**Background**

A public health service's supply agency runs regional stores in which pickers walk to the shelves. It wants the shelves brought to the pickers by low driverless carriers that drive under a rack, lift it, carry it and set it down. Staff walk in the same aisles. The agency buys by open tender, 300 carriers a year.

**Goals**

- Carry 600 kg. The racks are 1.2 m square. Their mass centre may lie 600 mm above their underside and 100 mm off their middle.
- Travel at 1.5 m/s empty and 1.0 m/s loaded.
- Raise a rack within 4 s, with its feet at least 25 mm off the floor, and hold it there without power.
- Change direction on the spot while the rack keeps its heading, as a turning rack would strike its neighbours.
- Work 8 hours on a charge, then charge without help.
- Price of at most EUR 20,000 each, tooling included.

**Constraints**

- The racks' undersides stand 280 mm above the floor.
- The square racks' legs leave a clear circle of 1,100 mm, within which the carrier must turn. An older kind, entered only from its ends, leaves 700 mm between its legs.
- Own mass of at most 200 kg, the limit of the stores' service lifts.
- Code labels lie on the floor and under the middle of each rack. Both must be readable while the carrier turns under a rack.
- Floors are dry concrete, uneven by up to 4 mm within 1 m, without ramps or sills. There is no wash-down.
- ISO 3691-4 applies. Anyone must be able to stop the carrier from either end.
- One person must be able to free and recharge a dead carrier without tools and without opening it.

# The design

**What a tall rack does to a low carrier**

The lift raises 600 kg and about 40 kg of its own deck and frame, so 6.3 kN. The racks' undersides stand at 280 mm and their feet must clear the floor by 25, so the deck has to reach 305. I take 259.5 lowered and a stroke of 60, which gives 319.5. With 250 and 310, a rack's corner would clear an uneven floor by only 20.

The mass centre of a raised rack lies 920 above the floor and up to 100 off the axis. This limits how hard the carrier may pull away and brake, more than the motors do.

**An outline that turns inside the legs**

A plain rectangle of 940 x 610 sweeps a circle of 1,121 and strikes the legs. I draw the ends as arcs of R470 about the turning axis and blend them into the sides with R150. The outermost point is then the nose's stop button, at a radius of 481.

The height is spent from both ends. Above are the 12.7 deck, a 9.5 spacer ring, a 34 slewing ring and a 12.7 lift plate. Below are 20 of ground clearance and a 7.9 base plate. That leaves 163 for the linkage.

The 700 passage settles how the wheel motors lie. A servo is 166 long, and an in-line gearbox would add about 60. Set crosswise inside a wheel, the pair would end 25 from the centre line and fill the lift's bay. Right-angle hypoid reducers let the motors lie lengthwise, and the carrier is 624 wide.

**Six wheels on three pivots**

A laden stop at 1 m/s² needs 767 N from the two drive wheels. Sprung drive wheels would have to press down with 1.4 kN at a friction of 0.55. Empty, the carrier weighs 1.64 kN, so its castors would hardly touch the floor.

Instead, each drive wheel shares a rocker with a rear castor, and a cross beam carries the two front castors. Grip then rises with the load: a centred rack puts a third of the total weight on the drive wheels. The rockers swing 2° and 3° and the beam 3° each way, onto rubber pads. A 4 mm hollow takes 0.7° of a rocker's travel.

The rocker pins lie 160 behind the drive wheels. Further aft the wheels would lose grip; further forward a rack would tip the carrier back sooner. With 600 kg placed 100 aft, the chassis rears at about 1.1 m/s². I therefore limit the wheels to 24 N m each under a rack: 48 / 0.075 = 640 N, or about 0.8 m/s². Braking rears the chassis only in reverse, so laden reverse is held to 0.05 m/s.

Each wheel has a 750 W servo through 15:1, giving 32 N m rated and 200 rpm, or 1.57 m/s on a 150 wheel. The front castors would carry about 2.5 kN each in a laden stop at 1 m/s² and are rated for 300 kg.

**A lift that rests on dead centres**

Four screw jacks would need a chain to keep them level, and end switches that must never fail. A crank of 30 throw needs neither. Half a turn gives the whole stroke, it cannot overrun, and the rod lies within about 1° of a dead centre at both ends. The load rests there without power, and the motor's brake backs it up.

The crank needs 6.3 kN x 30 mm = 189 N m plus friction. A 600 W servo through 200:1 gives 285 N m rated. A limit of 500 N m would overload the reducer, which is rated for 300; the drive is limited to those 300, which leaves 111 above the load's 189 for friction. At 90°/s a stroke takes 2 s plus ramps.

A connecting rod turns a torque tube with two bell cranks, and tie rods move two more. Four links push the frame up. With the rack's mass at its worst place, one link carries 4 kN if the guides take no share. That bends a rear shaft with about 190 N m; at 25 diameter this is 125 N/mm², so the shafts are 42CrMo4. The plates and links are S355.

Two ground 30 mm rods in bushed columns guide the frame. Raised, they still fill the whole 60 of their bushes.

**A turning deck with an open middle**

The rack must keep its heading while the carrier turns beneath it. A central spindle would block the view of the labels. I use a four-point slewing ring with a bore of 250. Two cameras look up and down through the middle; neither turns, so no slip ring is needed.

The spacer ring lifts the deck off the slewing ring. The pinion's guard is 34.9 high and ends 8 under the deck; at 25.4 it would leave 18, and a finger could reach the teeth. The zero switch has a long barrel, so that it reaches its target under the deck and still fills both its nuts.

A full rack has 600 x 1.2² / 6 = 144 kg m² about its middle, 150 with its offset. Stopping it from 90°/s in 0.6 s takes 390 N m, and the drive is limited to 600. The guide rods stand 170 apart and take 2.3 kN each from that stop.

The deck is 6061 plate. In steel it would weigh about 25 kg more and use up the mass limit.

**Tooling that 300 a year can pay for**

The price rules out large moulds. The two covers are vacuum-formed ABS, and the yellow panels are laser cut and bent hot. Of the body, only small trim is injection moulded: wheel arches, pockets and light lenses. Forming asks the covers to lean by 3° and to have rounded edges.

The chassis is laser-cut S355, welded. Bores that must line up are machined after welding, and dowels set the wheel and lift gearboxes. Skirts and trays are 5052 sheet.

**Stopping, power and moving cables**

From 1.5 m/s at 1 m/s² the carrier needs 1.13 m, and the scanner's field reaches 1.4 m. At that speed the difference gives scanner and drives 0.18 s to answer; their response times have to be added up before release. A PL d safety controller watches the scanner, bumpers, tail sensors, stop buttons and both wheels' speed. There is a stop button at each end.

A 48 V, 30 Ah lithium iron phosphate pack holds 1,440 Wh. The dock feeds the charging contactor, so a flat pack charges too. A release button lifts the wheel brakes, if need be from 24 V at a rescue socket, which also takes a hand charger.

The deck drive's cables hang in a U that gives the 60 of stroke. The wheel motors' cables have free bights for the rockers.

**Built from the inside out**

The lift drive and linkage go into the open chassis before the lift frame, whose lug pins enter from the sides. Rockers, beam and slewing ring follow, then skirts, trays, battery and front cover. The deck is screwed on through its spacer ring, and the rear cover slides on from behind.

That cover comes off with the deck in place and lays open fuses, switchgear and battery plugs. The battery lifts out with the deck turned by 90°.

**Check against the brief**

The mat over the covers that I call for below is not yet in the model that follows, and holds up its release.

- 600 kg payload: to be tested. The wheel reducers' bearings must take about 2 kN each, which their supplier must confirm.
- Speeds: met ahead, with 1.57 m/s against 1.5 empty and 1.0 laden. Astern it is 0.3 m/s empty and 0.05 m/s laden.
- Lift: time and holding met, with 2 s plus ramps and no power to hold. The feet clear an even floor by 39.5. A 4 mm hollow under one rocker's wheels also tilts the carrier: the rockers stand 416 apart and 478 behind the beam's pivot, and as the carrier turns, the rack's corner comes at worst to 778 out and 656 behind it, so the corner sinks by 4 x (778 / 416 + 656 / (2 x 478)) = 10.2 and 29.3 are left. Without the spacer ring it would be 20. Whether the deck's own tilt takes less than the 4.3 above the 25 is to be tested.
- Turning under a steady rack: room met, with a circle of 962; whether 24 N m a wheel swivels the laden castors is to be tested.
- 8 hours: 1,440 Wh / 170 W = 8.5 h. The reserve is thin and will go as the cells age, so the pack has to be sized for the end of its life. The 170 W are to be tested, as is docking.
- Under 280 and between 700: met, with 259.5 and 624.
- 200 kg: 167 kg specified. My sum of parts is nearer 177; to be weighed.
- Labels: the view is open both ways; reading while turning is to be tested.
- Floor: unevenness met, as it takes 0.7° of a rocker's 2°; grip to be tested.
- ISO 3691-4: missed as long as the sinking deck can crush a hand. The rest, and the reach to the stop buttons under a rack, are to be tested.
- Freeing and recharging a dead carrier: provided for; the pushing force is to be tested, with one hand holding the release button.
- Price: not costed; quotes for parts and tooling have to show the EUR 20,000 before release. Formed covers, laser-cut parts and small moulds serve it.

The weak spots are mine. With the rack's mass 100 forward, a stop at 1 m/s² would leave about 700 N on each drive wheel against 383 N of braking, a friction near 0.55. With 300 kg set aft, pulling away with the full 24 N m a wheel would come close to the 1.4 m/s² at which the chassis rears. Under a rack the drives therefore ramp up and down at 0.5 m/s², which halves the braking to 192 N a wheel. The stores' floors must then give a friction of 192 / 700 = 0.27. With the mass 100 to one side, the lighter wheel keeps only about 400 N, needs 0.48 and can slip; such stops are to be tested, and if it slips, the ramp must be gentler and the scanner's field longer. From 1.0 m/s a stop takes 1.0² / (2 x 0.5) = 1.0 m, and the rack reaches 600 - 470 = 130 mm beyond the nose, together 1.13 m. The scanner's laden field is therefore set to 1.4 m from the nose and to the rack's width of 1.2 m. It takes this width only ahead of the rack's front legs, which would otherwise stop the carrier themselves. The reach of 1.4 m leaves 0.27 m, or 0.27 s for scanner and drives to answer; it is to be tested with the rack's legs in view. The gap under the raised deck stays open; the covers stand 27 back from the ring's teeth so that a finger is not trapped there. The sinking deck would still crush a hand in the gap: a pressure-sensitive mat on the covers must stop the lift and send it up again, and has to fit into the 18 left under the lowered deck, or 15 where the zero target passes. Its thickness and its input have to be worked out, as the safety controller's sockets are all taken. The deck sinks at up to 47 mm/s, so each 0.1 s until it stops uses up 5 of the mat's give. Whether the deck stops within that give is to be tested.

design.py (build123d, millimetres) builds the pieces and their assembly, and ends with product, the parts list, where each made piece names the folder of its shop programs. Its other words: bodies: what moves as one, the first standing still; joins: how the copies of a body hold; joints: a tree, each at 0 in the pose drawn; stops: copies that meet at the end of a range; loops: pins that close a linkage; couples: gears, screws, belts and cables; rolls: how it runs on the floor; cables: drawn only; order: each copy with the way it comes from, and how far; show: about six seconds of the product at work; along: threaded on before the wire is fixed; carries: the load of its use; yearly: how many are made in a year; spec: the ratings, loads, sizes and flows of such a product; drives: what moves each axis; tools: tool points with their payload. Part 1 of 4:

FILE: design.py
"""Under-ride jacking AGV for 600 kg. The nose points to -x; the origin is on the floor between the drive wheels."""

import functools
from math import acos, asin, atan2, cos, degrees, hypot, pi, radians, sin, sqrt, tan

from build123d import *


# Stock gauges and fasteners
T3, T6, T8, T10, T13 = 3.04, 6.35, 7.94, 9.53, 12.7
CLEAR = {3: 3.4, 4: 4.5, 5: 5.5, 6: 6.6, 8: 9, 10: 11, 12: 13.5, 16: 17.5}
PITCH = {3: 0.5, 4: 0.7, 5: 0.8, 6: 1, 8: 1.25, 10: 1.5, 12: 1.75, 16: 2}
CORE = {3: 2.5, 4: 3.3, 5: 4.2, 6: 5, 8: 6.8, 10: 8.5, 12: 10.2, 16: 14}
CLINCH_HOLE = {3: 4.2, 4: 5.4}
SINK = 2.24  # ISO 10642 head, in thread diameters
LEAD, RUN, FLOAT = 0.5, 0.05, 0.5  # lead-in chamfer, running play, end float
EDGE_BREAK = 0.5  # on cut edges that a hand meets
DOWEL, DOWEL_SEAT, DOWEL_FIT = (6, 20), 5.97, 6.02  # ISO 2338 pin, the hole that grips it and the hole that slips over it
DIAMOND_D, DIAMOND_LAND, DIAMOND_SHANK = 5.94, 1.5, 7  # the second pin of each pair is relieved toward the first

# Body outline and covers
HEIGHT, CLEARANCE = 259.53, 20
END_R, HALF_W, CORNER_R = 470, 305, 150
CORNER_Y = HALF_W - CORNER_R
CORNER_X = sqrt((END_R - CORNER_R) ** 2 - CORNER_Y**2)
SKIRT_FOOT, SKIRT_LIFT, BELT, SHOULDER, COVER_TOP = 21, 26, 96, 213, 229
LEAN, BEVEL, EDGE_R, WALL, SEAM = 3, 40, 6, 3, 0.5
NOTCH_X, NOTCH_W, NOTCH_TOP = 233, 24, 50
PANEL_T, PANEL_BOND, PANEL_LOW, PANEL_HIGH, PANEL_R = 1.5, 0.1, 116, 211, 7
PANEL_NOSE, PANEL_TAIL = (0, 22, 21), (47, 3, 5)  # a panel's end: degrees round the corner, reach beyond that, and rake
STRIPE_Z, STRIPE_X, STRIPE_TURN, RECESS, RECESS_R, RECESS_SCREW = 106, 130, 13, (24, 13, 1), 3.5, 6
SEAM_SCREW, TOP_SCREW_TURN, TOP_SCREW_INSET, DIMPLE_R, DIMPLE_Z, DIMPLE_DRAFT = (20, 281), 25, 24, 6.5, 225, 40
HATCH_R, HATCH_BAY = 212, (272, 310, 30)  # a finger's 25 (ISO 13854) from the slewing ring, and in the bay from the deck drive
ARCH_Z, ARCH_R, ARCH_LIP_R, ARCH_BORE, ARCH_Y, ARCH_BACK, ARCH_GAP = 82, 100, 86, 81, 312, 295, 0.2
ARCH_FLANGE, ARCH_FLANGE_T, ARCH_FLANGE_END, SHUT_OFF = 10, 2, 32, 5
ARCH_WALL, ARCH_SET_BACK = 2.5, 0.6  # the flange lies so far behind the cover that the cover's edge clears its root radius
SLOT_LOW, SLOT_HIGH, SLOT_BACK, SLOT_END, SLOT_R, SLOT_HALF, SLOT_WRAP = 163, 205, 364, 326, 54, 241, 70
GRILLE_SLOTS, GRILLE_PITCH, GRILLE_W = 20, 8.5, 4
POCKET_Z, POCKET_H, POCKET_R, POCKET_X, POCKET_WALL = 130, 54, 6.5, 409, 2.5
# Middle, width, height above the floor and place of the pocket's back
TAIL_POCKET = (197, 100, 178, 380)
POCKETS = {"stop": (149, 112, POCKET_Z, POCKET_X), "control": (-149, 112, POCKET_Z, POCKET_X), "tail": TAIL_POCKET, "service": (-TAIL_POCKET[0], *TAIL_POCKET[1:])}
BREAKER_Y, BREAKER_Z, BREAKER_WINDOW, SERVICE_Y = 181, 190, (54, 24), 232
SONAR_Y, SONAR_Z, SONAR_D = 72, 137, 34
SONAR_DEPTH, TAIL_SENSOR_DEPTH = 26, 14
EYE_Z, EYE_W, EYE_H, EYE_R = 146, 24, 18, 3.5
LIGHT_TURN, LIGHT_W, LIGHT_LOW, LIGHT_HIGH, LIGHT_GAP, LENS_DEPTH = 35, 18, 47, 147, 0.4, 7
PANEL_HOLE, BUTTON_HOLE = 22.5, 16.5  # IEC 60947-5-1 panel holes
BUTTON_Y, BUTTON_PITCH, SWITCH_Y, SWITCH_HOLE = 118, 26, 142, (13, 20)
SCANNER_X, SCANNER_HOLE, SCANNER_Z = 436, 40, 121
BUMPER_PROUD, BASE_INSET = 4, 4
POST_W, POST_LOW, POST_HIGH = 24, 60, 118
TAB_W, TAB_X, TAB_Y, TAB_HOLE, TAB_SCREW = 60, 140, 192, 20, 17
CHARGE_Z, CHARGE_W, CHARGE_H, CHARGE_SCREW, CHARGE_PLATE_Y = 62, 110, 36, (449, 64), 32

# Deck and slewing drive
DECK_INSET, DECK_HALF_W, DECK_CORNER, DECK_BORE, DECK_EDGE = 36, 266, 115, 256, 2
DECK_SCREW_R, FIXTURE_R, FIXTURE_MOUTH, DECK_HOLES = 160, 197.5, 14, 8
LABEL_X, LABEL, LABEL_R = 379, (62, 84, 1.5), 7
DECK_Z = HEIGHT - T13
RING_BORE, RING_RACE, RING_SCREW_R, RING_H, RING_STEP = 250, 295, 135, 30, 4
MODULE, RING_TEETH, PINION_TEETH, BACKLASH, PINION_H, PINION_BORE, KEY_W = 2.5, 146, 22, 0.15, 24, 22, 6
PINION_AT = 67.5 * 360 / RING_TEETH  # a tooth gap of the ring
PINION_REACH = MODULE * (RING_TEETH + PINION_TEETH) / 2
TURN_BOX, TURN_PILOT, TURN_SCREWS, PINION_RISE, PINION_HUB, RING_SEAT = (80, 80, 90), 60, 62, 4, (36, 8), (244, 302, 0.5)
EAR, EAR_SIDE, GUARD_H, GUARD_GAP, GUARD_SCREW = (180, 94, 42), 26, 34.93, 3.5, (-6, 40)
RING_Z = DECK_Z - T10 - RING_H - RING_STEP  # a spacer ring of T10 lies under the deck
FRAME_TOP = RING_Z + RING_SEAT[2]
FRAME_Z = FRAME_TOP - T13
FRAME_R, FRAME_BORE, WINDOW = 154, 100, (116, 3)
SWITCH_D, SWITCH_LENGTH, ZERO_LENGTH, ZERO_AT, ZERO_GAP, TARGET_H = 12, 52, 62, (230, 152), 1.5, 2.75  # the zero switch lies outside the fixture holes

# Chassis
FLOOR = CLEARANCE + T8
WALL_Y, WALL_TOP, WALL_FRONT, WALL_REAR = 135, 165, -258, 284.5
WALL_MID = WALL_Y + T10 / 2
TRAY_SCREWS_X, CROSS_SCREWS_Y = (-238, -140, 138, 258), (-36, 0, 36)
RIB_X, STOP_X, STOP_Y, CAMERA_HOLE, LEAD_NOTCH_Y, BASE_CORNER = 99, 405, 122, 70, 95, 2
OUTRIGGER_H, CROSS_RIB_H, RIB_RISE, RIB_BLEND = (18, 56), (38, 80), 40, 30  # each rib's height, and that to which it rises at a side wall
CROSS_RIB_RELIEF = (104, 8, 6)
WELL_Y, WELL_TOP = (254, 292), 150  # the wall behind each wheel
SPOT_D, SPOT = 58, 1  # the short shafts' seats in the side walls
SEAT_WALL = T10 - SPOT

# Drive wheels and suspension
WHEEL_D, WHEEL_W, WHEEL_OUT, RIM_D, RIM_RING, CAP_D, CAP_SCREW_R = 150, 40, 291, 124, (5, 1), 54, 22
PRY_D, PRY_AT = 7.94, (28.5, 195)  # the notch in the hub cap's edge
TREAD_T, TREAD_LIP, HUB_RECESS, HUB_PILOT, HUB_SCREW_R, HUB_CAP_Z, HUB_SINK = 8, 4, 22, 20, 19, 38, 7
TREAD_KEYS, TREAD_KEY = (8, 23), (5, 1.5)  # grooves in the hub that the tread fills
AXLE_Z = WHEEL_D / 2
# The rocker pins lie midway between wheel and castor; further aft, the wheels would lose the grip that a laden stop needs.
# A rack's mass centre may lie 600 above the raised deck and 100 off its axis. So far aft, 600 kg rear the chassis at 1.06 m/s2 and 300 kg at 1.41;
# pulling away with 24 N m a wheel gives 0.83 and 1.35. Braking rears it only in reverse, which with a rack is held to a creep.
ROCKER_X, ROCKER_Y, SEAT_Y, BEAM_X = 160, 208, 214, -318
# Each stop: the reach of its shoe from the pivot, and the angle at which it lands
ROCKER_STOPS, BEAM_STOPS = ((-85, -2), (66, 3)), ((-85, -3), (85, 3))
REAR_CASTOR_X, FRONT_CASTOR_Y, CASTOR_TOP, CASTOR_PLATE, CASTOR_SCREWS = 314, 185, 102, 86, 66
CASTOR_D, CASTOR_TRAIL, CASTOR_HOLE = 75, 25, 142
GEARBOX_TOP, GEARBOX_SCREWS, MOTOR_Z, WEB_PITCH = 120, (72, 64), 90, 30
NECK_X, PRONG, PRONG_PLAY = 52, (44, 8), 0.5  # where the gearbox pad butts against the webs; its prongs' length and tip, and their play
SEAT, SEAT_FOOT, SEAT_EAR, SEAT_GAP, SEAT_SCREWS, SHOE, PAD_T = (88.9, 88.9, 76.2), 12, 54, 60, (71, 70), (30, 42), 3
SHAFT_D, SHAFT_BUSH, HUB_D, FLANGE_D, FLANGE_T, FLANGE_SCREW_R = 25, 28, 41.275, 54, 5, 20  # ISO 3547 bushes

# Lift
THROW, LEVER, SWING, LINK, ROD = 30, 60, 30, 110, 340  # half a turn of the crank lifts by 60
LUG_X, LUG_LEAD, ROCK_Z, CRANK_Z, BOSS_R, LUG_R = 85, 56, 82, 99, 18, 15
PIN_D, PIN_BUSH, BALL = 20, 23, (20, 35, 16)  # ISO 3547 bushes, ISO 12240 bearing
# A pivot is a hardened inner ring that a headed pin, a cap and one screw clamp to the bell crank. It is 2.8 longer than its link is thick, which takes up the welded frames' errors.
SHANK_D, SHANK, JOURNAL, PIN_HEAD, CAP = 15, 27, 15.5, (25, 2.5), (25, 5)  # inner ring 15x20x15.5
BELL_Y, ROD_Y, ARM_GAP, HUB_LENGTH = 111, -61.5, 1, 40.5  # outer face of the bell cranks
SHORT_FLANGE_D, SHORT_FLANGE_T, SHORT_SCREW = 56, 9, 6  # a short shaft's flange holds an overhung bell crank
CIRCLIP, GROOVE = 1.2, (23.9, 1.3)  # DIN 471 for a shaft of 25
CRANK_D, CRANK_T, CRANK_PILOT, SLEEVE_SEAT, LUG_SEAT = 88.9, 20, 25, 6, 3
LIFT_BOX, LIFT_RING, LIFT_FOOT, LIFT_SCREWS, FLANGE_OUT = (113, 66), (133, 18), (150, 14), (132, 48), 6
COLUMN_D, COLUMN_TOP, GUIDE_D, GUIDE_PLAY, GUIDE_BUSH, GUIDE_TIGHT, GUIDE_LENGTH, GUIDE_SINK = 57.15, 170, 30, 0.1, (38, 60), 0.04, 149, 3
SHAFTS_X = (-LUG_X - LUG_LEAD, LUG_X - LUG_LEAD)
LEVER_TIP = (LEVER * cos(radians(SWING)), -LEVER * sin(radians(SWING)))
ARM_TIP = (LEVER * sin(radians(SWING)), LEVER * cos(radians(SWING)))
LUG_Z = ROCK_Z + LEVER_TIP[1] + sqrt(LINK**2 - (LUG_LEAD - LEVER_TIP[0]) ** 2)
WRIST = (SHAFTS_X[0] + ARM_TIP[0], ROCK_Z + ARM_TIP[1])
ROD_DIP = degrees(asin((WRIST[1] - CRANK_Z) / (ROD - THROW)))
CRANK_X = WRIST[0] + (ROD - THROW) * cos(radians(ROD_DIP))
CRANK_PIN = (WRIST[0] + ROD * cos(radians(ROD_DIP)), WRIST[1] - ROD * sin(radians(ROD_DIP)))
CRANK_FACE = ROD_Y + BALL[2] / 2
LIFT_FACE = CRANK_FACE + CRANK_T
LIFT_MID = LIFT_FACE + FLANGE_OUT + LIFT_BOX[1] / 2
BRIDGE, BRIDGE_Z, CAMERA_SCREW, SENSOR_PLATE_Y, SENSOR_FOOT = (136, 50), 150, 20, CRANK_FACE - 51, (12, CRANK_FACE - 69)

# Electrics
TRAY_TOP, TRAY_X, TRAY_INSET, PILLAR_D, PILLARS = WALL_TOP + T3, (-246, 338), 16, 12.7, ((-185, 280), (205, 280))
TRAY_TONGUE = (371, 139, 223)  # under the circuit breakers: its end and its sides
ARCH_REST = 80  # the width of the lug that backs the wheel arch
NOSE_TRAY_X, NOSE_TRAY_W, SPEAKER_Z, SPEAKER_SCREW = -352, 420, 192, 46
BATTERY_X, BATTERY, BATTERY_SOCKET, SQUEEZE = WALL_REAR + T6 + FLOAT, (144, 272, 183), 160, 0.5
WAY, WAYS_X, WAY_Y, LIFT_WAY_Y, TIE_HOLE, HARNESS = (90, 28, 10), (-45, 185), 163, 84, 5, (116, 266, 292)
MOTOR_CABLE, ENCODER_CABLE, BRAKE_CABLE = 10, 6, 4  # 4 x 2.5 mm2 (lift and deck: with a brake pair), 3 screened pairs, and 2 x 0.5 mm2
CLIP_WAYS = {MOTOR_CABLE: 11, ENCODER_CABLE: -11, BRAKE_CABLE: -19}  # where each lies beside the clip's screw
CLIP, CLIP_RISE, CLIP_SEAT, CLIP_HOLES = (48, 12, 19), 11, 7, [(WAYS_X[0], 148), (-216, 135)]
BOARD, BOARD_AT, BOARD_RISE = (130, 84, 1.6), (-297, -135), 10
BOARD_SCREWS = [(x, side * y) for x, y in ((-60, 37), (-18, 23), (60, 37)) for side in (-1, 1)]
LED_BOARD, LED_PLUG = (20, 98, 1.6), -15
# The plugs of the I/O board, in a row along each long edge
PLUG_SPAN, PLUG_ROW = 96, 33
PLUG_ROWS = (
    ("supply", "lift up", "CAN", "deck zero", "controller"),
    ("left light", "start", "left sonar", "right sonar", "radio", "right light"),
)
PLUGS = {name: ((k / (len(row) - 1) - 0.5) * PLUG_SPAN, side * PLUG_ROW) for side, row in zip((-1, 1), PLUG_ROWS) for k, name in enumerate(row)}
SCANNER_FOOT, SCANNER_SCREWS = (-385, 22), (-430, 17)
# Bought units on the trays and the base plate: length, width and height of the case
CASES = {
    "Servo drive": (110, 64, 38), "Controller": (64, 130, 44), "Safety controller": (150, 70, 44), "Converter": (96, 60, 32), "Network radio": (40, 56, 28),
    "Bus block": (80, 36, 40), "Contactor": (44, 42, 46), "Circuit breaker": (57, 46, 50), "Shunt regulator": (90, 36, 28),
}
# Their places: x, y and the way that the sockets face. Each socket has 35 free for its plug, 15 or more from all that moves; fuses and switchgear lie under the rear cover
DRIVE_Y = 242
UNITS = {
    "Servo drive": [(-177, -DRIVE_Y, 90), (-42, DRIVE_Y, -90), (95, -DRIVE_Y, 90), (-177, DRIVE_Y, -90)],
    "Controller": [(-302, 112, 90)],
    "Safety controller": [(250, -238, 90)],
    "Converter": [(-42, -243, 90)],
    "Network radio": [(-290, 12, -90)],
    "Bus block": [(82, 262, -90)],
    "Contactor": [(169, 252, -90), (238, 252, -90)],
    "Circuit breaker": [(347, BREAKER_Y, 180)],
    "Shunt regulator": [(-414, 92, 0, FLOOR)],
}


ON_BASE = (Align.CENTER, Align.CENTER, Align.MIN)
HANGING = (Align.CENTER, Align.CENTER, Align.MAX)
CUT, COMMON = Mode.SUBTRACT, Mode.INTERSECT
BOTH = (-1, 1)


def polar(r, angle):
    return r * cos(radians(angle)), r * sin(radians(angle))


def circle_of(r, count, start=0):
    return [polar(r, start + 360 * k / count) for k in range(count)]


def grid(dx, dy, x=0, y=0):
    return [(x + i * dx / 2, y + j * dy / 2) for i in BOTH for j in BOTH]


def plan(inset=0.0, half_w=HALF_W, corner=CORNER_R, end=END_R):
    """The body seen from above: two arcs about the turning axis, blended into the sides."""
    with BuildSketch() as outline:
        Circle(end - inset)
        Rectangle(2 * end + 10, 2 * (half_w - inset), mode=COMMON)
        fillet([v for v in outline.vertices() if abs(v.Y) > 1], corner - inset)
    return outline.sketch


def lean_at(z):
    return max(z - BELT, 0) * tan(radians(LEAN))


def facing(origin, normal):
    """A plane on an upright wall: x level, y up, z out of the wall."""
    return Plane(origin, x_dir=Vector(0, 0, 1).cross(Vector(normal)), z_dir=normal)


def on_wall(x, y, heading, z, inset=0.0, leaning=True):
    """The plane on the body's wall at height z, over the point x, y of its outline."""
    tip = radians(LEAN) if leaning and z > BELT else 0
    nx, ny = polar(1, heading)
    normal = Vector(nx * cos(tip), ny * cos(tip), sin(tip))
    return facing(Vector(x - nx * lean_at(z), y - ny * lean_at(z), z) - normal * inset, normal)


def on_side(x, side, z, inset=0.0, leaning=True):
    return on_wall(x, side * HALF_W, 90 * side, z, inset, leaning)


def on_corner(turn, side, z, inset=0.0, leaning=True):
    """On a front corner, turn degrees round from the side."""
    dx, dy = polar(CORNER_R, side * (90 + turn))
    return on_wall(-CORNER_X + dx, side * CORNER_Y + dy, side * (90 + turn), z, inset, leaning)


def on_nose(y, z, inset=0.0, leaning=True):
    heading = 180 - degrees(asin(y / END_R))
    return on_wall(*polar(END_R, heading), heading, z, inset, leaning)


def stripe_seats(inset=0.0):
    return [seat for side in BOTH for seat in (on_side(-STRIPE_X, side, STRIPE_Z, inset), on_corner(STRIPE_TURN, side, STRIPE_Z, inset))]


def sonar_seats():
    return [on_nose(side * SONAR_Y, SONAR_Z) for side in BOTH]


def seam_screws():
    return [(-SEAM_SCREW[0], side * SEAM_SCREW[1]) for side in BOTH]


def corner_screws():
    dx, dy = polar(CORNER_R - TOP_SCREW_INSET, 90 + TOP_SCREW_TURN)
    return [(-CORNER_X + dx, side * (CORNER_Y + dy)) for side in BOTH]


def tab_seats():
    """Where the skirt's tabs stand, on the base plate."""
    return [seat for side in BOTH for seat in (on_side(-TAB_X, side, FLOOR, T3), on_nose(side * TAB_Y, FLOOR, T3 + TAB_W**2 / 8 / (END_R - T3)))]


@functools.cache
def skin(inset=0.0, foot=BELT):
    """The covers' outer body, or the one that lies inset inside it."""
    lean, bevel = radians(LEAN), radians(BEVEL)
    knee = SHOULDER - inset * sin((bevel + lean) / 2) / cos((bevel - lean) / 2)
    at = lambda z: inset / cos(lean) + (z - BELT) * tan(lean)
    with BuildPart() as body:
        extrude(Plane.XY.offset(foot) * plan(at(foot)), knee - foot, taper=LEAN)
        extrude(Plane.XY.offset(knee) * plan(at(knee)), COVER_TOP - inset - knee, taper=BEVEL)
        fillet([e for e in body.edges() if e.bounding_box().size.Z < 0.01 and e.center().Z > foot + 1], EDGE_R - inset)
    return body.part


def turned(profile):
    """A half section of radii and heights, ready to revolve about z."""
    with BuildSketch(Plane.XZ) as section:
        with BuildLine():
            Polyline(*profile, close=True)
        make_face()
    return section.sketch


def outline_of(points, radius=0.0, sharp=(), plane=Plane.XY):
    """A polygon with rounded corners, but for those whose numbers are in sharp."""
    with BuildSketch(plane) as outline:
        with BuildLine():
            Polyline(*points, close=True)
        make_face()
        if radius:
            fillet([outline.vertices().sort_by_distance((*p, 0))[0] for k, p in enumerate(points) if k not in sharp], radius)
    return outline.sketch


def sharp_corners(outline):
    """The vertices at which an outline changes its direction."""
    ways = lambda vertex: [edge % t for edge in outline.edges() for t in (0, 1) if (edge @ t - Vector(vertex)).length < 0.001]
    return [vertex for vertex in outline.vertices() if Vector.cross(*ways(vertex)).length > 0.1]


def bent_section(points, t, plane=Plane.XZ):
    """The section of a sheet whose right-hand face runs through the points, bent to an inside radius of t."""
    corners = [Vector(*p) for p in points]
    ways = [(b - a).normalized() for a, b in zip(corners, corners[1:])]
    lefts = [w.rotate(Axis.Z, 90) for w in (ways[0], *ways, ways[-1])]
    others = [p + (a + b) * (t / (1 + a.dot(b))) for p, a, b in zip(corners, lefts, lefts[1:])]
    with BuildSketch(plane) as section:
        with BuildLine():
            Polyline(*corners, *others[::-1], close=True)
        make_face()
        for k in range(1, len(corners) - 1):
            outer, inner = (corners[k], others[k]) if ways[k - 1].cross(ways[k]).Z > 0 else (others[k], corners[k])
            fillet(section.vertices().sort_by_distance(outer)[0], 2 * t)
            fillet(section.vertices().sort_by_distance(inner)[0], t)
    return section.sketch


@functools.cache
def tapped(d, depth):
    """A blind tapped hole below z = 0, drilled three pitches deeper."""
    core, deep = CORE[d] / 2, depth + 3 * PITCH[d]
    with BuildPart() as hole:
        revolve(turned([(0, 0), (d / 2, 0), (d / 2, -depth), (core, -depth), (core, -deep), (0, -deep - 0.6 * core)]), Axis.Z)
    return hole.part


def gear_outline(teeth):
    """Involute teeth of 20 degrees, one of them on +x."""
    pitch = MODULE * teeth / 2
    base, tip, root = pitch * cos(radians(20)), pitch + MODULE, pitch - 1.25 * MODULE
    involute = lambda r: tan(acos(base / max(r, base))) - acos(base / max(r, base))
    half = lambda r: degrees((pi * MODULE - BACKLASH) / 4 / pitch + involute(pitch) - involute(r))
    low = max(base, root)
    edges = []
    for k in range(teeth):
        at = lambda r, hand, k=k: polar(r, 360 * k / teeth + hand * half(r))
        for hand in BOTH:
            edges.append(Edge.make_three_point_arc(*[at(r, hand) for r in (low, (low + tip) / 2, tip)]))
            if low > root:
                edges.append(Edge.make_line(at(root, hand), at(low, hand)))
        edges += [Edge.make_line(at(tip, -1), at(tip, 1)), Edge.make_line(at(root, 1), at(root, -1, k + 1))]
    return Face(Wire(edges))


def across(x, y, z, side=1, dip=0.0):
    """A place whose z runs along side * y, and whose x dips below +x by an angle."""
    return Plane((x, y, z), x_dir=(cos(radians(dip)), 0, -sin(radians(dip))), z_dir=(0, side, 0)).location


def upright(x, y, z, turn=0.0):
    return Location((x, y, z), (0, 0, turn))


def inverted(x, y, z):
    return Location((x, y, z), (180, 0, 0))


def unit_place(x, y, heading, z=TRAY_TOP):
    """A bought unit on its tray; its sockets look along its own -y."""
    return upright(x, y, z, heading + 90)


def unit_screws(keep):
    return [tuple((unit_place(*at) * Pos(end * (CASES[name][0] / 2 + 6), 0)).position)[:2] for name, places in UNITS.items() for at in places if keep(*at[:2]) for end in BOTH]


HALF_TURN = Rot(0, 0, 180)
ENDS = (Location(), HALF_TURN)
PINION_XY, ZERO_XY = polar(PINION_REACH, PINION_AT), polar(*ZERO_AT)
SEATS = [upright(ROCKER_X, -SEAT_Y, FLOOR, 180), upright(ROCKER_X, SEAT_Y, FLOOR), upright(BEAM_X, 0, FLOOR, 90)]
CASTORS = [(REAR_CASTOR_X, side * ROCKER_Y) for side in BOTH] + [(BEAM_X, side * FRONT_CASTOR_Y) for side in BOTH]
SEAT_HOLES = [tuple((seat * Pos(*p)).position)[:2] for seat in SEATS for p in grid(*SEAT_SCREWS)]
TAB_HOLES = [tuple((end * seat.location * Pos(k * TAB_SCREW, 0, -TAB_HOLE)).position)[:2] for end in ENDS for seat in tab_seats() for k in BOTH]
COLUMNS = [(-LUG_X, 0), (LUG_X, 0)]
TRAY_PILLARS = [(x, side * y) for side in BOTH for x, y in PILLARS]
SEAT_DOWELS, GEARBOX_DOWELS, LIFT_DOWELS = (circle_of(screws[0] / 2, 2) for screws in (SEAT_SCREWS, GEARBOX_SCREWS, LIFT_SCREWS))
BASE_DOWELS = [tuple((seat * Pos(*p)).position)[:2] for seat in SEATS[:2] for p in SEAT_DOWELS]
LIFT_HOLES = grid(*LIFT_SCREWS)
SENSOR_HOLES = [(CRANK_X + end * SENSOR_FOOT[0], SENSOR_FOOT[1]) for end in BOTH]
SCANNER_HOLES = [(SCANNER_FOOT[0], side * SCANNER_FOOT[1]) for side in BOTH]
CHARGE_HOLES = [(CHARGE_SCREW[0], side * CHARGE_SCREW[1]) for side in BOTH]
TRAY_UNIT_SCREWS = [unit_screws(keep) for keep in (lambda x, y: x > TRAY_X[0] and y < 0, lambda x, y: x > TRAY_X[0] and y > 0, lambda x, y: NOSE_TRAY_X < x < TRAY_X[0])]
SHUNT_HOLES = unit_screws(lambda x, y: x < NOSE_TRAY_X)
BASE_HOLES = {8: SEAT_HOLES, 5: TAB_HOLES + SENSOR_HOLES + SCANNER_HOLES + CHARGE_HOLES, 4: SHUNT_HOLES, 10: COLUMNS}  # threads, and the vents under the guide rods
FLANGE_HOLES = circle_of(FLANGE_SCREW_R, 4, 45)
RECESS_HOLES = circle_of(RECESS_SCREW, 2)


# ---------------------------------------------------------------- covers


@functools.cache
def cover_body(inset=0.0, foot=BELT):
    """Both covers as one body, with the dimples that sink the top screws."""
    deep = COVER_TOP - DIMPLE_Z + 2
    ways = [(x, y, 90 if y > 0 else -90) for x, y in grid(2 * SEAM_SCREW[0], 2 * SEAM_SCREW[1])] + [(x, y, side * (90 + TOP_SCREW_TURN)) for side, (x, y) in zip(BOTH, corner_screws())]
    floor_r = DIMPLE_R + inset * tan(radians(45 - DIMPLE_DRAFT / 2))
    with BuildPart() as dimple:
        with BuildSketch():
            with Locations((15, 0)):
                SlotCenterToCenter(30, 2 * floor_r)
        extrude(amount=deep, taper=-DIMPLE_DRAFT)
    with BuildPart() as body:
        add(skin(inset, foot))
        with Locations(*[upright(x, y, DIMPLE_Z - inset, way) for x, y, way in ways]):
            add(dimple.part, mode=CUT)
    return body.part


def pocket_outline(name, grow=0.0):
    middle, width, z, _ = POCKETS[name]
    with BuildSketch(Plane.YZ) as outline:
        with Locations((middle, z)):
            RectangleRounded(width + 2 * grow, POCKET_H + 2 * grow, POCKET_R + grow)
    return outline.sketch


def light_outline(grow=0.0):
    """In a wall plane at the belt line."""
    with BuildSketch() as outline:
        with Locations((0, (LIGHT_LOW + LIGHT_HIGH) / 2 - BELT)):
            SlotOverall(LIGHT_HIGH - LIGHT_LOW + 2 * grow, LIGHT_W + 2 * grow, rotation=90)
    return outline.sketch


def light_seats():
    return [on_corner(LIGHT_TURN, side, BELT) for side in BOTH]


def hatch_outline(bay):
    """The opening for the lift frame."""
    with BuildSketch() as hatch:
        Circle(HATCH_R)
        if bay:
            RectangleRounded(*HATCH_BAY, align=(Align.MAX, Align.CENTER))
            fillet([v for v in hatch.vertices() if v.X < 0 and abs(hypot(v.X, v.Y) - HATCH_R) < 0.01], HATCH_BAY[2])
    return hatch.sketch


def cover_half(end, bay, top_screws):
    """What the front and the rear cover share; drawn at the nose."""
    with BuildPart() as cover:
        add(end * cover_body())
        add(end * cover_body(WALL, BELT - 10), mode=CUT)
        split(bisect_by=Plane.YZ.offset(-SEAM), keep=Keep.BOTTOM)
        extrude(Plane.XY.offset(SHOULDER) * hatch_outline(bay), 30, dir=(0, 0, 1), mode=CUT)
        with BuildSketch(Plane.XZ):
            with Locations((0, ARCH_Z)):
                Circle(ARCH_R + ARCH_GAP)
        extrude(amount=ARCH_Y, both=True, mode=CUT)
        with BuildSketch(*stripe_seats(RECESS[2])):
            RectangleRounded(*RECESS[:2], RECESS_R)
        extrude(amount=WALL, mode=CUT)
        with Locations(*stripe_seats()), Locations(*RECESS_HOLES):
            Cylinder(CLEAR[5] / 2, 4 * WALL, mode=CUT)
        with Locations(*[(x, y, DIMPLE_Z) for x, y in top_screws]):
            Cylinder(CLEAR[6] / 2, 4 * WALL, mode=CUT)
        with Locations(*sonar_seats()):
            Cylinder(PANEL_HOLE / 2, 6 * WALL, mode=CUT)
    return cover.part


def make_front_cover():
    with BuildPart() as cover:
        add(cover_half(Location(), True, seam_screws() + corner_screws()))
        with Locations((-SLOT_END, 0, SLOT_LOW)):
            Box(END_R, 2 * HALF_W, SLOT_HIGH - SLOT_LOW, align=(Align.MAX, Align.CENTER, Align.MIN), mode=CUT)
        for name in ("stop", "control"):
            extrude(pocket_outline(name), END_R, dir=(-1, 0, 0), mode=CUT)
        with BuildSketch(Plane.YZ):
            with Locations((0, EYE_Z)):
                RectangleRounded(EYE_W, EYE_H, EYE_R)
        extrude(amount=-END_R, mode=CUT)
        for seat in light_seats():
            extrude(seat * light_outline(LIGHT_GAP), 15, both=True, mode=CUT)
    return cover.part


def make_rear_cover():
    """Slides off aft from under the lowered deck, and lays open the fuses, the switchgear and the battery."""
    with BuildPart() as cover:
        add(cover_half(HALF_TURN, False, seam_screws()))
        for name in ("tail", "service"):
            extrude(pocket_outline(name), END_R, dir=(-1, 0, 0), mode=CUT)
    return cover.part


def side_panel(end, side):
    """Drawn toward the nose."""
    turn, reach, rake = end
    height = PANEL_HIGH - PANEL_LOW
    corners = [(reach, 0), (reach - height * tan(radians(rake)), height), (-END_R, height), (-END_R, 0)]
    outline = outline_of([(side * u, v) for u, v in corners], PANEL_R, sharp=(2, 3), plane=on_corner(turn, side, PANEL_LOW, leaning=False))
    with BuildPart() as panel:
        extrude(outline, HALF_W, both=True)
        add(skin(-PANEL_T - PANEL_BOND), mode=COMMON)
        add(skin(-PANEL_BOND, BELT - 10), mode=CUT)
        split(bisect_by=Plane.YZ.offset(-SEAM), keep=Keep.BOTTOM)
        with Locations((0, 0, ARCH_Z)):
            Cylinder(ARCH_R + ARCH_GAP, 2 * ARCH_Y, rotation=(90, 0, 0), mode=CUT)
    return panel.part


def make_front_left_panel():
    return side_panel(PANEL_NOSE, -1)


def make_front_right_panel():
    return side_panel(PANEL_NOSE, 1)


def make_rear_left_panel():
    return side_panel(PANEL_TAIL, 1)


def make_rear_right_panel():
    return side_panel(PANEL_TAIL, -1)


def rolled_plan(inset=0.0):
    """The body's outline, with a short flat where the roller changes its radius."""
    flat = 4
    turn = degrees(atan2(CORNER_Y, CORNER_X) - flat / (END_R - CORNER_R))
    leave = Vector(*polar(END_R - inset, 180 - turn))
    enter = leave + Vector(*polar(flat, 90 - turn))
    radius = (HALF_W - inset - enter.Y) / (1 - sin(radians(turn)))
    side = Vector(enter.X + radius * cos(radians(turn)), HALF_W - inset)
    flip = lambda p: Vector(p.X, -p.Y)
    with BuildSketch() as outline:
        with BuildLine():
            RadiusArc(leave, flip(leave), inset - END_R)
            for to, hand in ((Vector, 1), (flip, -1)):
                Line(to(leave), to(enter))
                RadiusArc(to(enter), to(side), hand * radius)
            Polyline(side, (0, side.Y), (0, -side.Y), flip(side))
        make_face()
    return outline.sketch


def outer_rim(skirt):
    """The cut edges of a skirt's outer face."""
    outline = rolled_plan().wire()
    edges = [edge for face in skirt.faces() if all(outline.distance_to((v.X, v.Y)) < 0.01 for v in face.vertices()) for edge in face.edges()]
    return [edge for edge in edges if edges.count(edge) == 1]


def skirt_band():
    """What the front and the rear skirt share; drawn at the nose."""
    with BuildPart() as skirt:
        extrude(Plane.XY.offset(SKIRT_FOOT) * rolled_plan(), BELT - SKIRT_FOOT - SEAM, dir=(0, 0, 1))
        extrude(rolled_plan(T3), BELT, dir=(0, 0, 1), mode=CUT)
        with BuildSketch(Plane.XZ):
            with Locations((0, ARCH_Z)):
                Circle(ARCH_R + SEAM)
                Rectangle(2 * (ARCH_R + SEAM), BELT, align=(Align.CENTER, Align.MIN))
            with Locations((-NOTCH_X, 0)):
                SlotOverall(2 * NOTCH_TOP, NOTCH_W, rotation=90)
                Rectangle(END_R, 2 * SKIRT_LIFT, align=(Align.MAX, Align.CENTER))
        extrude(amount=ARCH_Y, both=True, mode=CUT)
    return skirt.part


def make_front_skirt():
    with BuildPart() as skirt:
        add(skirt_band())
        chamfer(outer_rim(skirt), EDGE_BREAK)
        for seat in light_seats():
            extrude(seat * light_outline(LIGHT_GAP), 15, both=True, mode=CUT)
    return skirt.part


def make_rear_skirt():
    with BuildPart() as skirt:
        add(skirt_band())
        for side in BOTH:  # the charging window, with square-cut ends
            with Locations(on_nose(side * (CHARGE_W / 2 - 8), CHARGE_Z)):
                Box(22, CHARGE_H + 2, 20, mode=CUT)
        with Locations(on_nose(0, CHARGE_Z)):
            Box(CHARGE_W - 16, CHARGE_H + 2, 30, mode=CUT)
        chamfer(outer_rim(skirt), EDGE_BREAK)
    return skirt.part


def make_cover_post():
    """A strap inside the skirt that takes two screws of the cover."""
    with BuildPart() as post:
        extrude(bent_section([(0, POST_LOW - BELT), (0, 0), (-lean_at(POST_HIGH), POST_HIGH - BELT)], T3, Plane.ZY), POST_W / 2, both=True)
        with Locations(Location((0, STRIPE_Z - BELT - 0.16, -lean_at(STRIPE_Z)), (-LEAN, 0, 0))), Locations(*RECESS_HOLES):
            Cylinder(CLINCH_HOLE[4] / 2, 4 * T3, mode=CUT)
    return post.part


def make_skirt_tab():
    """An angle that holds the skirt to the base plate."""
    with BuildPart() as tab:
        extrude(bent_section([(-TAB_HOLE - 8, 0), (0, 0), (0, 30)], T3, Plane.ZY), TAB_W / 2, both=True)
        with Locations(*[Plane.XZ * Location((k * TAB_SCREW, -TAB_HOLE)) for k in BOTH]):
            Cylinder(6 / 2, 4 * T3, mode=CUT)
    return tab.part


def flange_end(side):
    return Plane((0, side * ARCH_BACK, ARCH_FLANGE_END), z_dir=(0, -side * tan(radians(SHUT_OFF)), 1))


def flange_faces(side, depth=0.0):
    """The planes of a flange's face behind the cover and behind the skirt, or those that lie so deep under it."""
    return [on_side(0, side, STRIPE_Z, WALL + ARCH_SET_BACK + depth), on_side(0, side, FLOOR, T3 + PANEL_BOND + depth)]


def flange_root(edges, planes):
    """The edges in which these planes meet the arch's outer wall."""
    on_root = lambda p: abs(hypot(p.X, p.Z - ARCH_Z) - ARCH_R) < 0.5 and any(abs(plane.to_local_coords(p).Z) < 0.001 for plane in planes)
    return [edge for edge in edges if all(on_root(edge @ t) for t in (0, 0.3, 1))]


def flange_relief(side):
    """The room behind an arch's flange, which keeps it thinner than the wall as it follows the skirt and the cover's lean."""
    back = ARCH_BACK - ARCH_WALL
    section = [(ARCH_R, back), (ARCH_R + 2 * ARCH_FLANGE, back), (ARCH_R + 2 * ARCH_FLANGE, HALF_W), (ARCH_R + 0.3, HALF_W)]
    with BuildPart() as relief:
        revolve(outline_of([(r, side * y) for r, y in section], plane=Plane.XY.offset(ARCH_Z)), Axis((0, 0, ARCH_Z), (0, 1, 0)))
        split(bisect_by=Plane.YZ, keep=Keep.BOTTOM)
        for plane in flange_faces(side, ARCH_FLANGE_T):
            split(bisect_by=plane, keep=Keep.BOTTOM)
        fillet(flange_root(relief.edges(), flange_faces(side, ARCH_FLANGE_T)), ARCH_WALL / 2)
        split(bisect_by=flange_end(side), keep=Keep.TOP)
    return relief.part


def arch_shape(side, room=False):
    """The outer body of half a flared wheel arch, or the room inside it."""
    outer = [(ARCH_BORE - 0.4, ARCH_BACK), (ARCH_R, ARCH_BACK), (ARCH_R - 0.3, HALF_W - 1), (ARCH_LIP_R, ARCH_Y), (ARCH_BORE + 1.5, ARCH_Y), (ARCH_BORE, ARCH_Y - 1.5)]
    inner = [(ARCH_BORE + 2, ARCH_BACK), (ARCH_R - ARCH_WALL, ARCH_BACK), (ARCH_R - 0.3 - ARCH_WALL, HALF_W - ARCH_WALL), (ARCH_LIP_R - 0.7, ARCH_Y - ARCH_WALL), (ARCH_BORE + ARCH_WALL, ARCH_Y - ARCH_WALL)]
    draft, end = side * tan(radians(1)), 2 if room else 0
    with BuildPart() as arch:
        revolve(outline_of([(r, side * y) for r, y in (inner if room else outer)], ARCH_WALL / 2 if room else 1, sharp=(0, 1), plane=Plane.XY.offset(ARCH_Z)), Axis((0, 0, ARCH_Z), (0, 1, 0)))
        if not room:  # a flange that is bonded behind the skirt, and that the cover slides over
            with BuildPart():
                with BuildSketch(Plane.XZ.offset(-side * ARCH_BACK)):
                    with Locations((0, ARCH_Z)):
                        Circle(ARCH_R + ARCH_FLANGE)
                        Circle(ARCH_R - 2, mode=CUT)
                extrude(amount=10, dir=(0, side, 0))
                for plane in flange_faces(side):
                    split(bisect_by=plane, keep=Keep.BOTTOM)
                split(bisect_by=flange_end(side), keep=Keep.TOP)
                add(flange_relief(side), mode=CUT)
        split(bisect_by=Plane((-SEAM - end, side * ARCH_BACK, 0), z_dir=(1, draft, 0)), keep=Keep.BOTTOM)
        split(bisect_by=Plane((0, side * ARCH_BACK, SKIRT_FOOT + end), z_dir=(0, -draft, 1)), keep=Keep.TOP)
        if not room:
            fillet(flange_root(arch.edges(), flange_faces(side)), ARCH_WALL / 2)
    return arch.part


def arch_half(side):
    with BuildPart() as arch:
        add(arch_shape(side))
        add(arch_shape(side, room=True), mode=CUT)
    return arch.part


def make_arch_trim_a():
    return arch_half(-1)


def make_arch_trim_b():
    return arch_half(1)


def slot_core(inset=0.0):
    """What stands behind the scanner slot, seen from above."""
    with BuildSketch() as core:
        RectangleRounded(2 * (SLOT_BACK - inset), 2 * (SLOT_HALF + SLOT_R - inset), SLOT_R - inset)
    return core.sketch


def slot_shelf(z):
    with BuildSketch() as shelf:
        add(plan(WALL / cos(radians(LEAN)) + lean_at(z + WALL)))
        split(bisect_by=Plane.YZ.offset(-SLOT_END - 12), keep=Keep.BOTTOM)
        add(slot_core(2 * WALL), mode=CUT)
    return shelf.sketch


def make_slot_floor():
    with BuildPart() as floor:
        extrude(slot_shelf(SLOT_LOW - WALL), WALL)
        with Locations((-SCANNER_X, 0)):
            Cylinder(SCANNER_HOLE / 2, 4 * WALL, mode=CUT)
    return floor.part


def make_slot_ceiling():
    with BuildPart() as ceiling:
        extrude(slot_shelf(SLOT_HIGH), WALL)
    return ceiling.part


def make_slot_wall():
    tall = SLOT_HIGH - SLOT_LOW
    with BuildPart() as wall:
        extrude(slot_core(), tall)
        extrude(slot_core(WALL), tall, mode=CUT)
        split(bisect_by=Plane.YZ.offset(-SLOT_END + 5), keep=Keep.BOTTOM)
        for side in BOTH:
            with Locations(upright(SLOT_R - SLOT_BACK, side * SLOT_HALF, 0, side * (180 - SLOT_WRAP))):
                Box(SLOT_R + 5, 20, tall, align=(Align.MIN, Align.MAX if side > 0 else Align.MIN, Align.MIN), mode=CUT)
        with BuildSketch(Plane.YZ):
            with Locations((0, tall / 2)), GridLocations(GRILLE_PITCH, 0, GRILLE_SLOTS, 1):
                SlotOverall(tall - 7, GRILLE_W, rotation=90)
        extrude(amount=-END_R, mode=CUT)
    return wall.part


def pocket_shape(name, room=False):
    """The outer body of a pocket behind the cover, or the room inside it; both widen toward the mouth."""
    back = POCKETS[name][3]
    floor, depth, grow = (back, 70, -1.0) if room else (back - POCKET_WALL, 70 + POCKET_WALL, POCKET_WALL - 1.0)
    with BuildPart() as cup:
        extrude(Pos(-floor - depth, 0, 0) * pocket_outline(name, grow + depth * tan(radians(1))), depth, taper=1)
        fillet(cup.edges().group_by(Axis.X)[-1], 1 if room else 1 + POCKET_WALL)
    return cup.part


def pocket_holes(name):
    """Seats of the buttons on a pocket's floor, with their round or rectangular holes."""
    middle, _, height, back = POCKETS[name]
    seat = lambda y, z: facing((-back, y, z), (-1, 0, 0))
    if name == "control":
        return [(seat(-BUTTON_Y, POCKET_Z + k * BUTTON_PITCH / 2), BUTTON_HOLE) for k in BOTH] + [(seat(-SWITCH_Y, POCKET_Z), SWITCH_HOLE)]
    if name == "service":
        return [(seat(-SERVICE_Y, height + k * BUTTON_PITCH / 2), BUTTON_HOLE) for k in BOTH] + [(seat(-BREAKER_Y, BREAKER_Z), BREAKER_WINDOW)]
    return [(seat(middle, height), PANEL_HOLE)]


def pocket_room(name):
    with BuildPart() as room:
        add(pocket_shape(name, room=True))
        for seat, size in pocket_holes(name):
            with Locations(seat):
                Box(*size, 2 * POCKET_WALL) if isinstance(size, tuple) else Cylinder(size / 2, 2 * POCKET_WALL)
    return room.part


def pocket_cup(name):
    with BuildPart() as cup:
        add(pocket_shape(name))
        add(pocket_room(name), mode=CUT)
        add(skin(WALL, BELT - 10), mode=COMMON)
    return cup.part


def make_stop_pocket():
    return pocket_cup("stop")


def make_control_pocket():
    return pocket_cup("control")


def make_tail_pocket():
    return pocket_cup("tail")


def make_service_pocket():
    """Holds the brake release and the rescue socket, and opens onto the circuit breakers."""
    return pocket_cup("service")


def lens_shape(room=False):
    """A light strip's lens or the room inside it; its face halves the lean of the cover."""
    wall = POCKET_WALL if room else 0
    with BuildPart() as lens:
        extrude(Plane.XY.offset(-LENS_DEPTH) * light_outline(-wall), LENS_DEPTH + 3, taper=1.5)
        split(bisect_by=Plane((0, 0, -wall), z_dir=(0, tan(radians(LEAN / 2)), 1)), keep=Keep.BOTTOM)
        fillet(lens.faces().sort_by(Axis.Z)[-1].edges(), 1 if room else 0.5)
    return lens.part


def make_light_lens():
    with BuildPart() as lens:
        with BuildSketch(Plane.XY.offset(-LENS_DEPTH)):  # a flange that is bonded behind the skirt
            with Locations((0, -30)):
                RectangleRounded(LIGHT_W + 16, 54, 4)
        extrude(amount=LENS_DEPTH, taper=1.5)
        with Locations(Plane.XZ * Location((0, -CORNER_R))):
            Cylinder(CORNER_R - T3 - 0.02, 2 * BELT, mode=COMMON)
        add(lens_shape())
        add(lens_shape(room=True), mode=CUT)
    return lens.part


def make_deck():
    with BuildPart() as deck:
        extrude(plan(0, DECK_HALF_W, DECK_CORNER, END_R - DECK_INSET), T13)
        Cylinder(DECK_BORE / 2, 3 * T13, mode=CUT)
        chamfer(deck.edges().group_by(Axis.Z)[-1], DECK_EDGE)
        chamfer(deck.edges().group_by(Axis.Z)[0], EDGE_BREAK)
        with BuildSketch(Plane.XY.offset(T13)):
            with Locations((-LABEL_X, 0)):
                RectangleRounded(*LABEL[:2], LABEL_R)
        extrude(amount=-LABEL[2], mode=CUT)
        chamfer(deck.edges(Select.LAST).group_by(Axis.Z)[-1], EDGE_BREAK)
        with Locations((0, 0, T13)):
            with PolarLocations(DECK_SCREW_R, DECK_HOLES):
                CounterSinkHole(CLEAR[8] / 2, SINK * 8 / 2, counter_sink_angle=90)
            with PolarLocations(FIXTURE_R, DECK_HOLES):
                CounterSinkHole(10 / 2, FIXTURE_MOUTH / 2, counter_sink_angle=90)
        with Locations(inverted(*ZERO_XY, 0)):  # for the zero target
            add(tapped(5, 7.5), mode=CUT)
    return deck.part


def make_deck_spacer():
    """Lifts the deck off the slewing ring, so that a rack's corner clears an uneven floor."""
    with BuildPart() as spacer:
        with BuildSketch():
            Circle(DECK_SCREW_R + 15)
            Circle(RING_RACE / 2, mode=CUT)
            with PolarLocations(DECK_SCREW_R, DECK_HOLES):
                Circle(CLEAR[8] / 2, mode=CUT)
        extrude(amount=T10)
    return spacer.part


# ---------------------------------------------------------------- chassis


def make_base_plate():
    with BuildPart() as base:
        with BuildSketch() as outline:
            add(plan(BASE_INSET))
            for side in BOTH:
                bay = [(-100, 160), (56, 160), (56, 244), (72, 244), (72, 284), (90, 284), (90, ARCH_Y), (-100, ARCH_Y)]
                add(outline_of([(x, side * y) for x, y in bay][::side], 6), mode=CUT)
                with Locations((side * sqrt((END_R - BASE_INSET) ** 2 - LEAD_NOTCH_Y**2), -side * LEAD_NOTCH_Y)):
                    SlotOverall(40, 12, mode=CUT)
            fillet(sharp_corners(outline), BASE_CORNER)
            with Locations(*CASTORS):
                Circle(CASTOR_HOLE / 2, mode=CUT)
            Circle(CAMERA_HOLE / 2, mode=CUT)
        extrude(amount=T8)
        chamfer(base.edges().filter_by(Plane.XY), EDGE_BREAK)
        for d, places in BASE_HOLES.items():
            with Locations(*[inverted(x, y, 0) for x, y in places]):
                CounterSinkHole(d / 2, d / 2 + EDGE_BREAK, counter_sink_angle=90)
        with Locations(*BASE_DOWELS):
            Hole(DOWEL_SEAT / 2)
        with Locations(*[inverted(x, y, 0) for x, y in TRAY_PILLARS + corner_screws()]):
            CounterSinkHole(CLEAR[5] / 2, SINK * 5 / 2, counter_sink_angle=90)
    return base.part


def side_wall(outer):
    """Drawn flat: x along the vehicle, y its height above the floor. Its outer face is spot-faced for the short shafts' flanges, square to their holes."""
    with BuildPart() as wall:
        with BuildSketch():
            Polygon((WALL_FRONT, FLOOR), (WALL_REAR, FLOOR), (WALL_REAR, WALL_TOP), (WALL_FRONT, WALL_TOP), align=None)
            with Locations((CRANK_X, WALL_TOP)):
                RectangleRounded(88, 2 * (WALL_TOP - CRANK_Z + 44), 10, mode=CUT)
            with Locations(*[(end * LUG_X, WALL_TOP) for end in BOTH]):  # ways for the lug pins
                SlotOverall(2 * (WALL_TOP - LUG_Z + LUG_R), 2 * LUG_R, rotation=90, mode=CUT)
            with Locations((WRIST[0] + 2 * LUG_X, WRIST[1])):  # and for the tie rod's rear cap
                Circle(LUG_R, mode=CUT)
            with Locations((-50, 90)):
                RectangleRounded(70, 60, 15, mode=CUT)
            with Locations((-205, 85)):
                RectangleRounded(40, 60, 15, mode=CUT)
            with Locations(*[(x, ROCK_Z) for x in SHAFTS_X]):
                Circle(SHAFT_D / 2, mode=CUT)
                with Locations(*FLANGE_HOLES):
                    Circle(SHORT_SCREW / 2, mode=CUT)
            with Locations(*CLIP_HOLES):
                Circle(5 / 2, mode=CUT)
        extrude(amount=T10)
        with Locations(*[Plane((x, WALL_TOP, T10 / 2), z_dir=(0, 1, 0)) for x in TRAY_SCREWS_X]):
            add(tapped(5, 12), mode=CUT)
        with Locations(*[(x, ROCK_Z, outer) for x in SHAFTS_X]):
            Cylinder(SPOT_D / 2, 2 * SPOT, mode=CUT)
    return wall.part


def make_left_side_wall():
    return side_wall(T10)


def make_right_side_wall():
    return side_wall(0)


def make_cross_wall():
    with BuildPart() as wall:
        with BuildSketch():
            Polygon((-WALL_Y, FLOOR), (WALL_Y, FLOOR), (WALL_Y, WALL_TOP), (-WALL_Y, WALL_TOP), align=None)
            with Locations((-68, 98), (68, 98)):
                RectangleRounded(80, 76, 15, mode=CUT)
        extrude(amount=T10)
        with Locations(*[Plane((y, WALL_TOP, T10 / 2), z_dir=(0, 1, 0)) for y in CROSS_SCREWS_Y]):
            add(tapped(5, 12), mode=CUT)
    return wall.part

def make_outrigger_rib():
    """Stiffens the base plate before a rocker's seat; its outer end stands up as the wall of the wheel's well."""
    (near, far), top = (y - WALL_Y - T10 for y in WELL_Y), WELL_TOP - FLOOR
    low, root = OUTRIGGER_H
    with BuildPart() as rib:
        with BuildSketch() as outline:
            add(outline_of([(0, 0), (far, 0), (far, top), (near, top), (near, low), (RIB_RISE, low), (0, root)], 6, sharp=(0, 1, 5, 6)))
            fillet(outline.vertices().sort_by_distance((RIB_RISE, low, 0))[0], RIB_BLEND)
        extrude(amount=T10)
    return rib.part


def make_cross_rib():
    """Ties the side walls together between the outrigger ribs, under the connecting rod. Its relief bridges the welds of the guide column and the reducer pad."""
    (low, root), (width, height, corner) = CROSS_RIB_H, CROSS_RIB_RELIEF
    half = [(WALL_Y, 0), (WALL_Y, root), (WALL_Y - RIB_RISE, low)]
    with BuildPart() as rib:
        with BuildSketch():
            add(outline_of(half + [(-y, z) for y, z in half[::-1]], RIB_BLEND, sharp=(0, 1, 4, 5)))
            RectangleRounded(width, 2 * height, corner, mode=CUT)
        extrude(amount=T6)
    return rib.part


def make_battery_stop():
    with BuildPart() as stop:
        extrude(outline_of([(-20, 0), (20, 0), (20, 30), (-20, 30)], 8, sharp=(0, 1)), T6)
    return stop.part


def make_reducer_pad():
    with BuildPart() as pad:
        with BuildSketch():
            RectangleRounded(LIFT_FOOT[0], LIFT_BOX[1] + 8, 8)
            RectangleRounded(72, LIFT_RING[1] + 6, 4, mode=CUT)  # for the gearbox's ring
            for places, d in ((LIFT_HOLES, 10), (LIFT_DOWELS, DOWEL_SEAT)):
                with Locations(*places):
                    Circle(d / 2, mode=CUT)
        extrude(amount=T13)
    return pad.part


# ---------------------------------------------------------------- suspension


def make_pivot_seat():
    """A fork for one rocker; its pin runs along y and enters from +y."""
    with BuildPart() as seat:
        Box(SEAT[0], SEAT[1], SEAT_FOOT, align=ON_BASE)
        Box(SEAT_EAR, SEAT[1], SEAT[2], align=ON_BASE)
        with Locations((0, 0, SEAT_FOOT)):
            Box(SEAT[0], SEAT_GAP, SEAT[2], align=ON_BASE, mode=CUT)
        for places, d in ((grid(*SEAT_SCREWS), CLEAR[8]), (SEAT_DOWELS, DOWEL_FIT)):
            with Locations(*places):
                Cylinder(d / 2, 3 * SEAT_FOOT, mode=CUT)
        with Locations(across(0, SEAT[1] / 2, AXLE_Z - FLOOR)):
            Cylinder(SHAFT_D / 2, SEAT[1], align=HANGING, mode=CUT)
            with Locations(*FLANGE_HOLES):
                Cylinder(5 / 2, SEAT[1] / 2, align=HANGING, mode=CUT)
    return seat.part


def make_stop_pad():
    with BuildPart() as pad:
        with BuildSketch():
            RectangleRounded(SHOE[0] + 2, SHOE[1] + 4, 3)
        extrude(amount=PAD_T)
    return pad.part


def make_stop_shoe():
    """Welded across both webs; it lands flat on its rubber pad."""
    with BuildPart() as shoe:
        with BuildSketch():
            RectangleRounded(*SHOE, 3)
        extrude(amount=T13)
    return shoe.part


def flanged_shaft(length, d, t, screw):
    """A fixed shaft under a cover flange, whose seat is z = 0."""
    r = (SHAFT_D - RUN) / 2
    with BuildPart() as shaft:
        revolve(turned([(0, -length), (r - 1, -length), (r, 1 - length), (r, 0), (d / 2, 0), (d / 2, t - LEAD), (d / 2 - LEAD, t), (0, t)]), Axis.Z)
        with Locations(*[(x, y, t) for x, y in FLANGE_HOLES]):
            CounterSinkHole(CLEAR[screw] / 2, SINK * screw / 2, t, counter_sink_angle=90)
    return shaft.part


def make_rocker_pin():
    return flanged_shaft(SEAT[1], FLANGE_D, FLANGE_T, 5)


GROOVE_AT = SEAT_WALL + HUB_LENGTH + 2 * FLOAT + GROOVE[1]
SHORT_SHAFT = GROOVE_AT + 3


def make_short_shaft():
    with BuildPart() as shaft:
        add(flanged_shaft(SHORT_SHAFT, SHORT_FLANGE_D, SHORT_FLANGE_T, SHORT_SCREW))
        with BuildSketch(Plane.XY.offset(-GROOVE_AT)):
            Circle(SHAFT_D)
            Circle(GROOVE[0] / 2, mode=CUT)
        extrude(amount=GROOVE[1], mode=CUT)
    return shaft.part


def bushed_hub(length, stock=0.0):
    """Stock is left in the bore, which is reamed after welding."""
    outer, inner = HUB_D / 2, SHAFT_BUSH / 2
    with BuildPart() as hub:
        revolve(turned([(inner + LEAD, 0), (outer - LEAD, 0), (outer, LEAD), (outer, length - LEAD), (outer - LEAD, length), (inner + LEAD, length), (inner - stock, length - LEAD - stock), (inner - stock, LEAD + stock)]), Axis.Z)
    return hub.part


ROCKER_HUB = SEAT_GAP - 2 * FLOAT


def make_rocker_hub():
    return bushed_hub(ROCKER_HUB)


def belly(stop, beyond):
    """A point of the edge that a stop's shoe is welded to, so far outward of the shoe's middle."""
    reach, angle = stop
    point = Vector(reach + (beyond if reach > 0 else -beyond), FLOOR + PAD_T + T13 - AXLE_Z).rotate(Axis.Z, angle)
    return point.X, point.Y


def castor_arm(reach, stop):
    """From below the pivot, along the shoe, over the castor's pad and back along the top."""
    pad = CASTOR_TOP + T10 - AXLE_Z
    return [belly(stop, 20 - stop[0]), belly(stop, SHOE[0] / 2), (reach - 48, pad), (reach + 36, pad), (reach + 36, pad + 12), (reach - 50, pad + 28)]


def make_rocker_web():
    pad, wheel, rib, (front, rear) = GEARBOX_TOP + T10 - AXLE_Z, -ROCKER_X, RIB_X - ROCKER_X, ROCKER_STOPS
    nose = [(0, 42), (wheel + 56, pad + 23), (wheel - 20, pad + 18), (wheel - 42, pad + 10), (wheel - 42, pad), (wheel + NECK_X, pad)]
    foot = [belly(front, SHOE[0] / 2), belly(front, -SHOE[0] / 2), (rib - 4, -21), (rib + T10 + 6, -21), belly(front, front[0] + 25)]
    with BuildPart() as web:
        extrude(outline_of(castor_arm(REAR_CASTOR_X - ROCKER_X, rear) + nose + foot, 5, sharp=(0, 1, 2, 3, 10, 11, 12, 13)), T10)
        Cylinder(HUB_D / 2 + 0.15, 3 * T10, mode=CUT)
    return web.part


def make_beam_web():
    half = castor_arm(FRONT_CASTOR_Y, BEAM_STOPS[1]) + [(30, 42)]
    with BuildPart() as web:
        extrude(outline_of(half + [(-x, y) for x, y in half[::-1]], 8, sharp=(0, 1, 2, 3, 10, 11, 12, 13)), T10)
        Cylinder(HUB_D / 2 + 0.15, 3 * T10, mode=CUT)
    return web.part


def make_castor_pad():
    with BuildPart() as pad:
        with BuildSketch():
            RectangleRounded(CASTOR_PLATE, CASTOR_PLATE, 10)
            with Locations(*grid(CASTOR_SCREWS, CASTOR_SCREWS)):
                Circle(8 / 2, mode=CUT)
        extrude(amount=T10)
    return pad.part


def make_gearbox_pad():
    """Two prongs run past the webs' neck on their outer faces. Each is welded above, round its tip, below, and round the web's edge."""
    front, side, fork = GEARBOX_SCREWS[0] / 2 + 12, GEARBOX_SCREWS[1] / 2 + 10, (WEB_PITCH + T10 + PRONG_PLAY) / 2
    length, tip = PRONG
    half = [(-front, -side), (NECK_X + tip, -side), (NECK_X + length, -fork - tip), (NECK_X + length, -fork), (NECK_X, -fork)]
    with BuildPart() as pad:
        with BuildSketch():
            add(outline_of(half + [(x, -y) for x, y in half[::-1]], 8, sharp=(2, 3, 4, 5, 6, 7)))
            for places, d in ((grid(*GEARBOX_SCREWS), CLEAR[8]), (GEARBOX_DOWELS, DOWEL_SEAT)):
                with Locations(*places):
                    Circle(d / 2, mode=CUT)
        extrude(amount=T10)
    return pad.part


# ---------------------------------------------------------------- wheels; z = 0 is the inner face


def tread_seat(keyed=True):
    """The hub's rim under the tread, from its inner edge outward; it is knurled between the grooves."""
    seat, (width, depth) = WHEEL_D / 2 - TREAD_T, TREAD_KEY
    grooves = [point for z in TREAD_KEYS for point in ((seat, z), (seat - depth, z), (seat - depth, z + width), (seat, z + width))]
    return [(seat, 0), *grooves * keyed, (seat, WHEEL_W - TREAD_LIP), (RIM_D / 2, WHEEL_W - TREAD_LIP)]


def hub_profile(keyed=True):
    seat, rim, face, pilot, cap = WHEEL_D / 2 - TREAD_T, RIM_D / 2, WHEEL_W + 1, HUB_PILOT / 2, CAP_D / 2 + 1
    ring = [(rim, face), (rim - RIM_RING[1], face + RIM_RING[1]), (rim - RIM_RING[0] + RIM_RING[1], face + RIM_RING[1]), (rim - RIM_RING[0], face)]
    return [(seat - 9, 0), *tread_seat(keyed), *ring, (cap, face), (cap, HUB_CAP_Z), (pilot, HUB_CAP_Z), (pilot, HUB_RECESS + LEAD), (pilot + LEAD, HUB_RECESS), (seat - 12, HUB_RECESS)]


def make_wheel_hub():
    with BuildPart() as hub:
        revolve(turned(hub_profile()), Axis.Z)
        with Locations((0, 0, HUB_CAP_Z)):  # under the cap
            with PolarLocations(HUB_SCREW_R, 6):
                CounterBoreHole(CLEAR[6] / 2, 11 / 2, HUB_SINK)
            with PolarLocations(CAP_SCREW_R, 2, 90):
                add(tapped(3, 8), mode=CUT)
    return hub.part
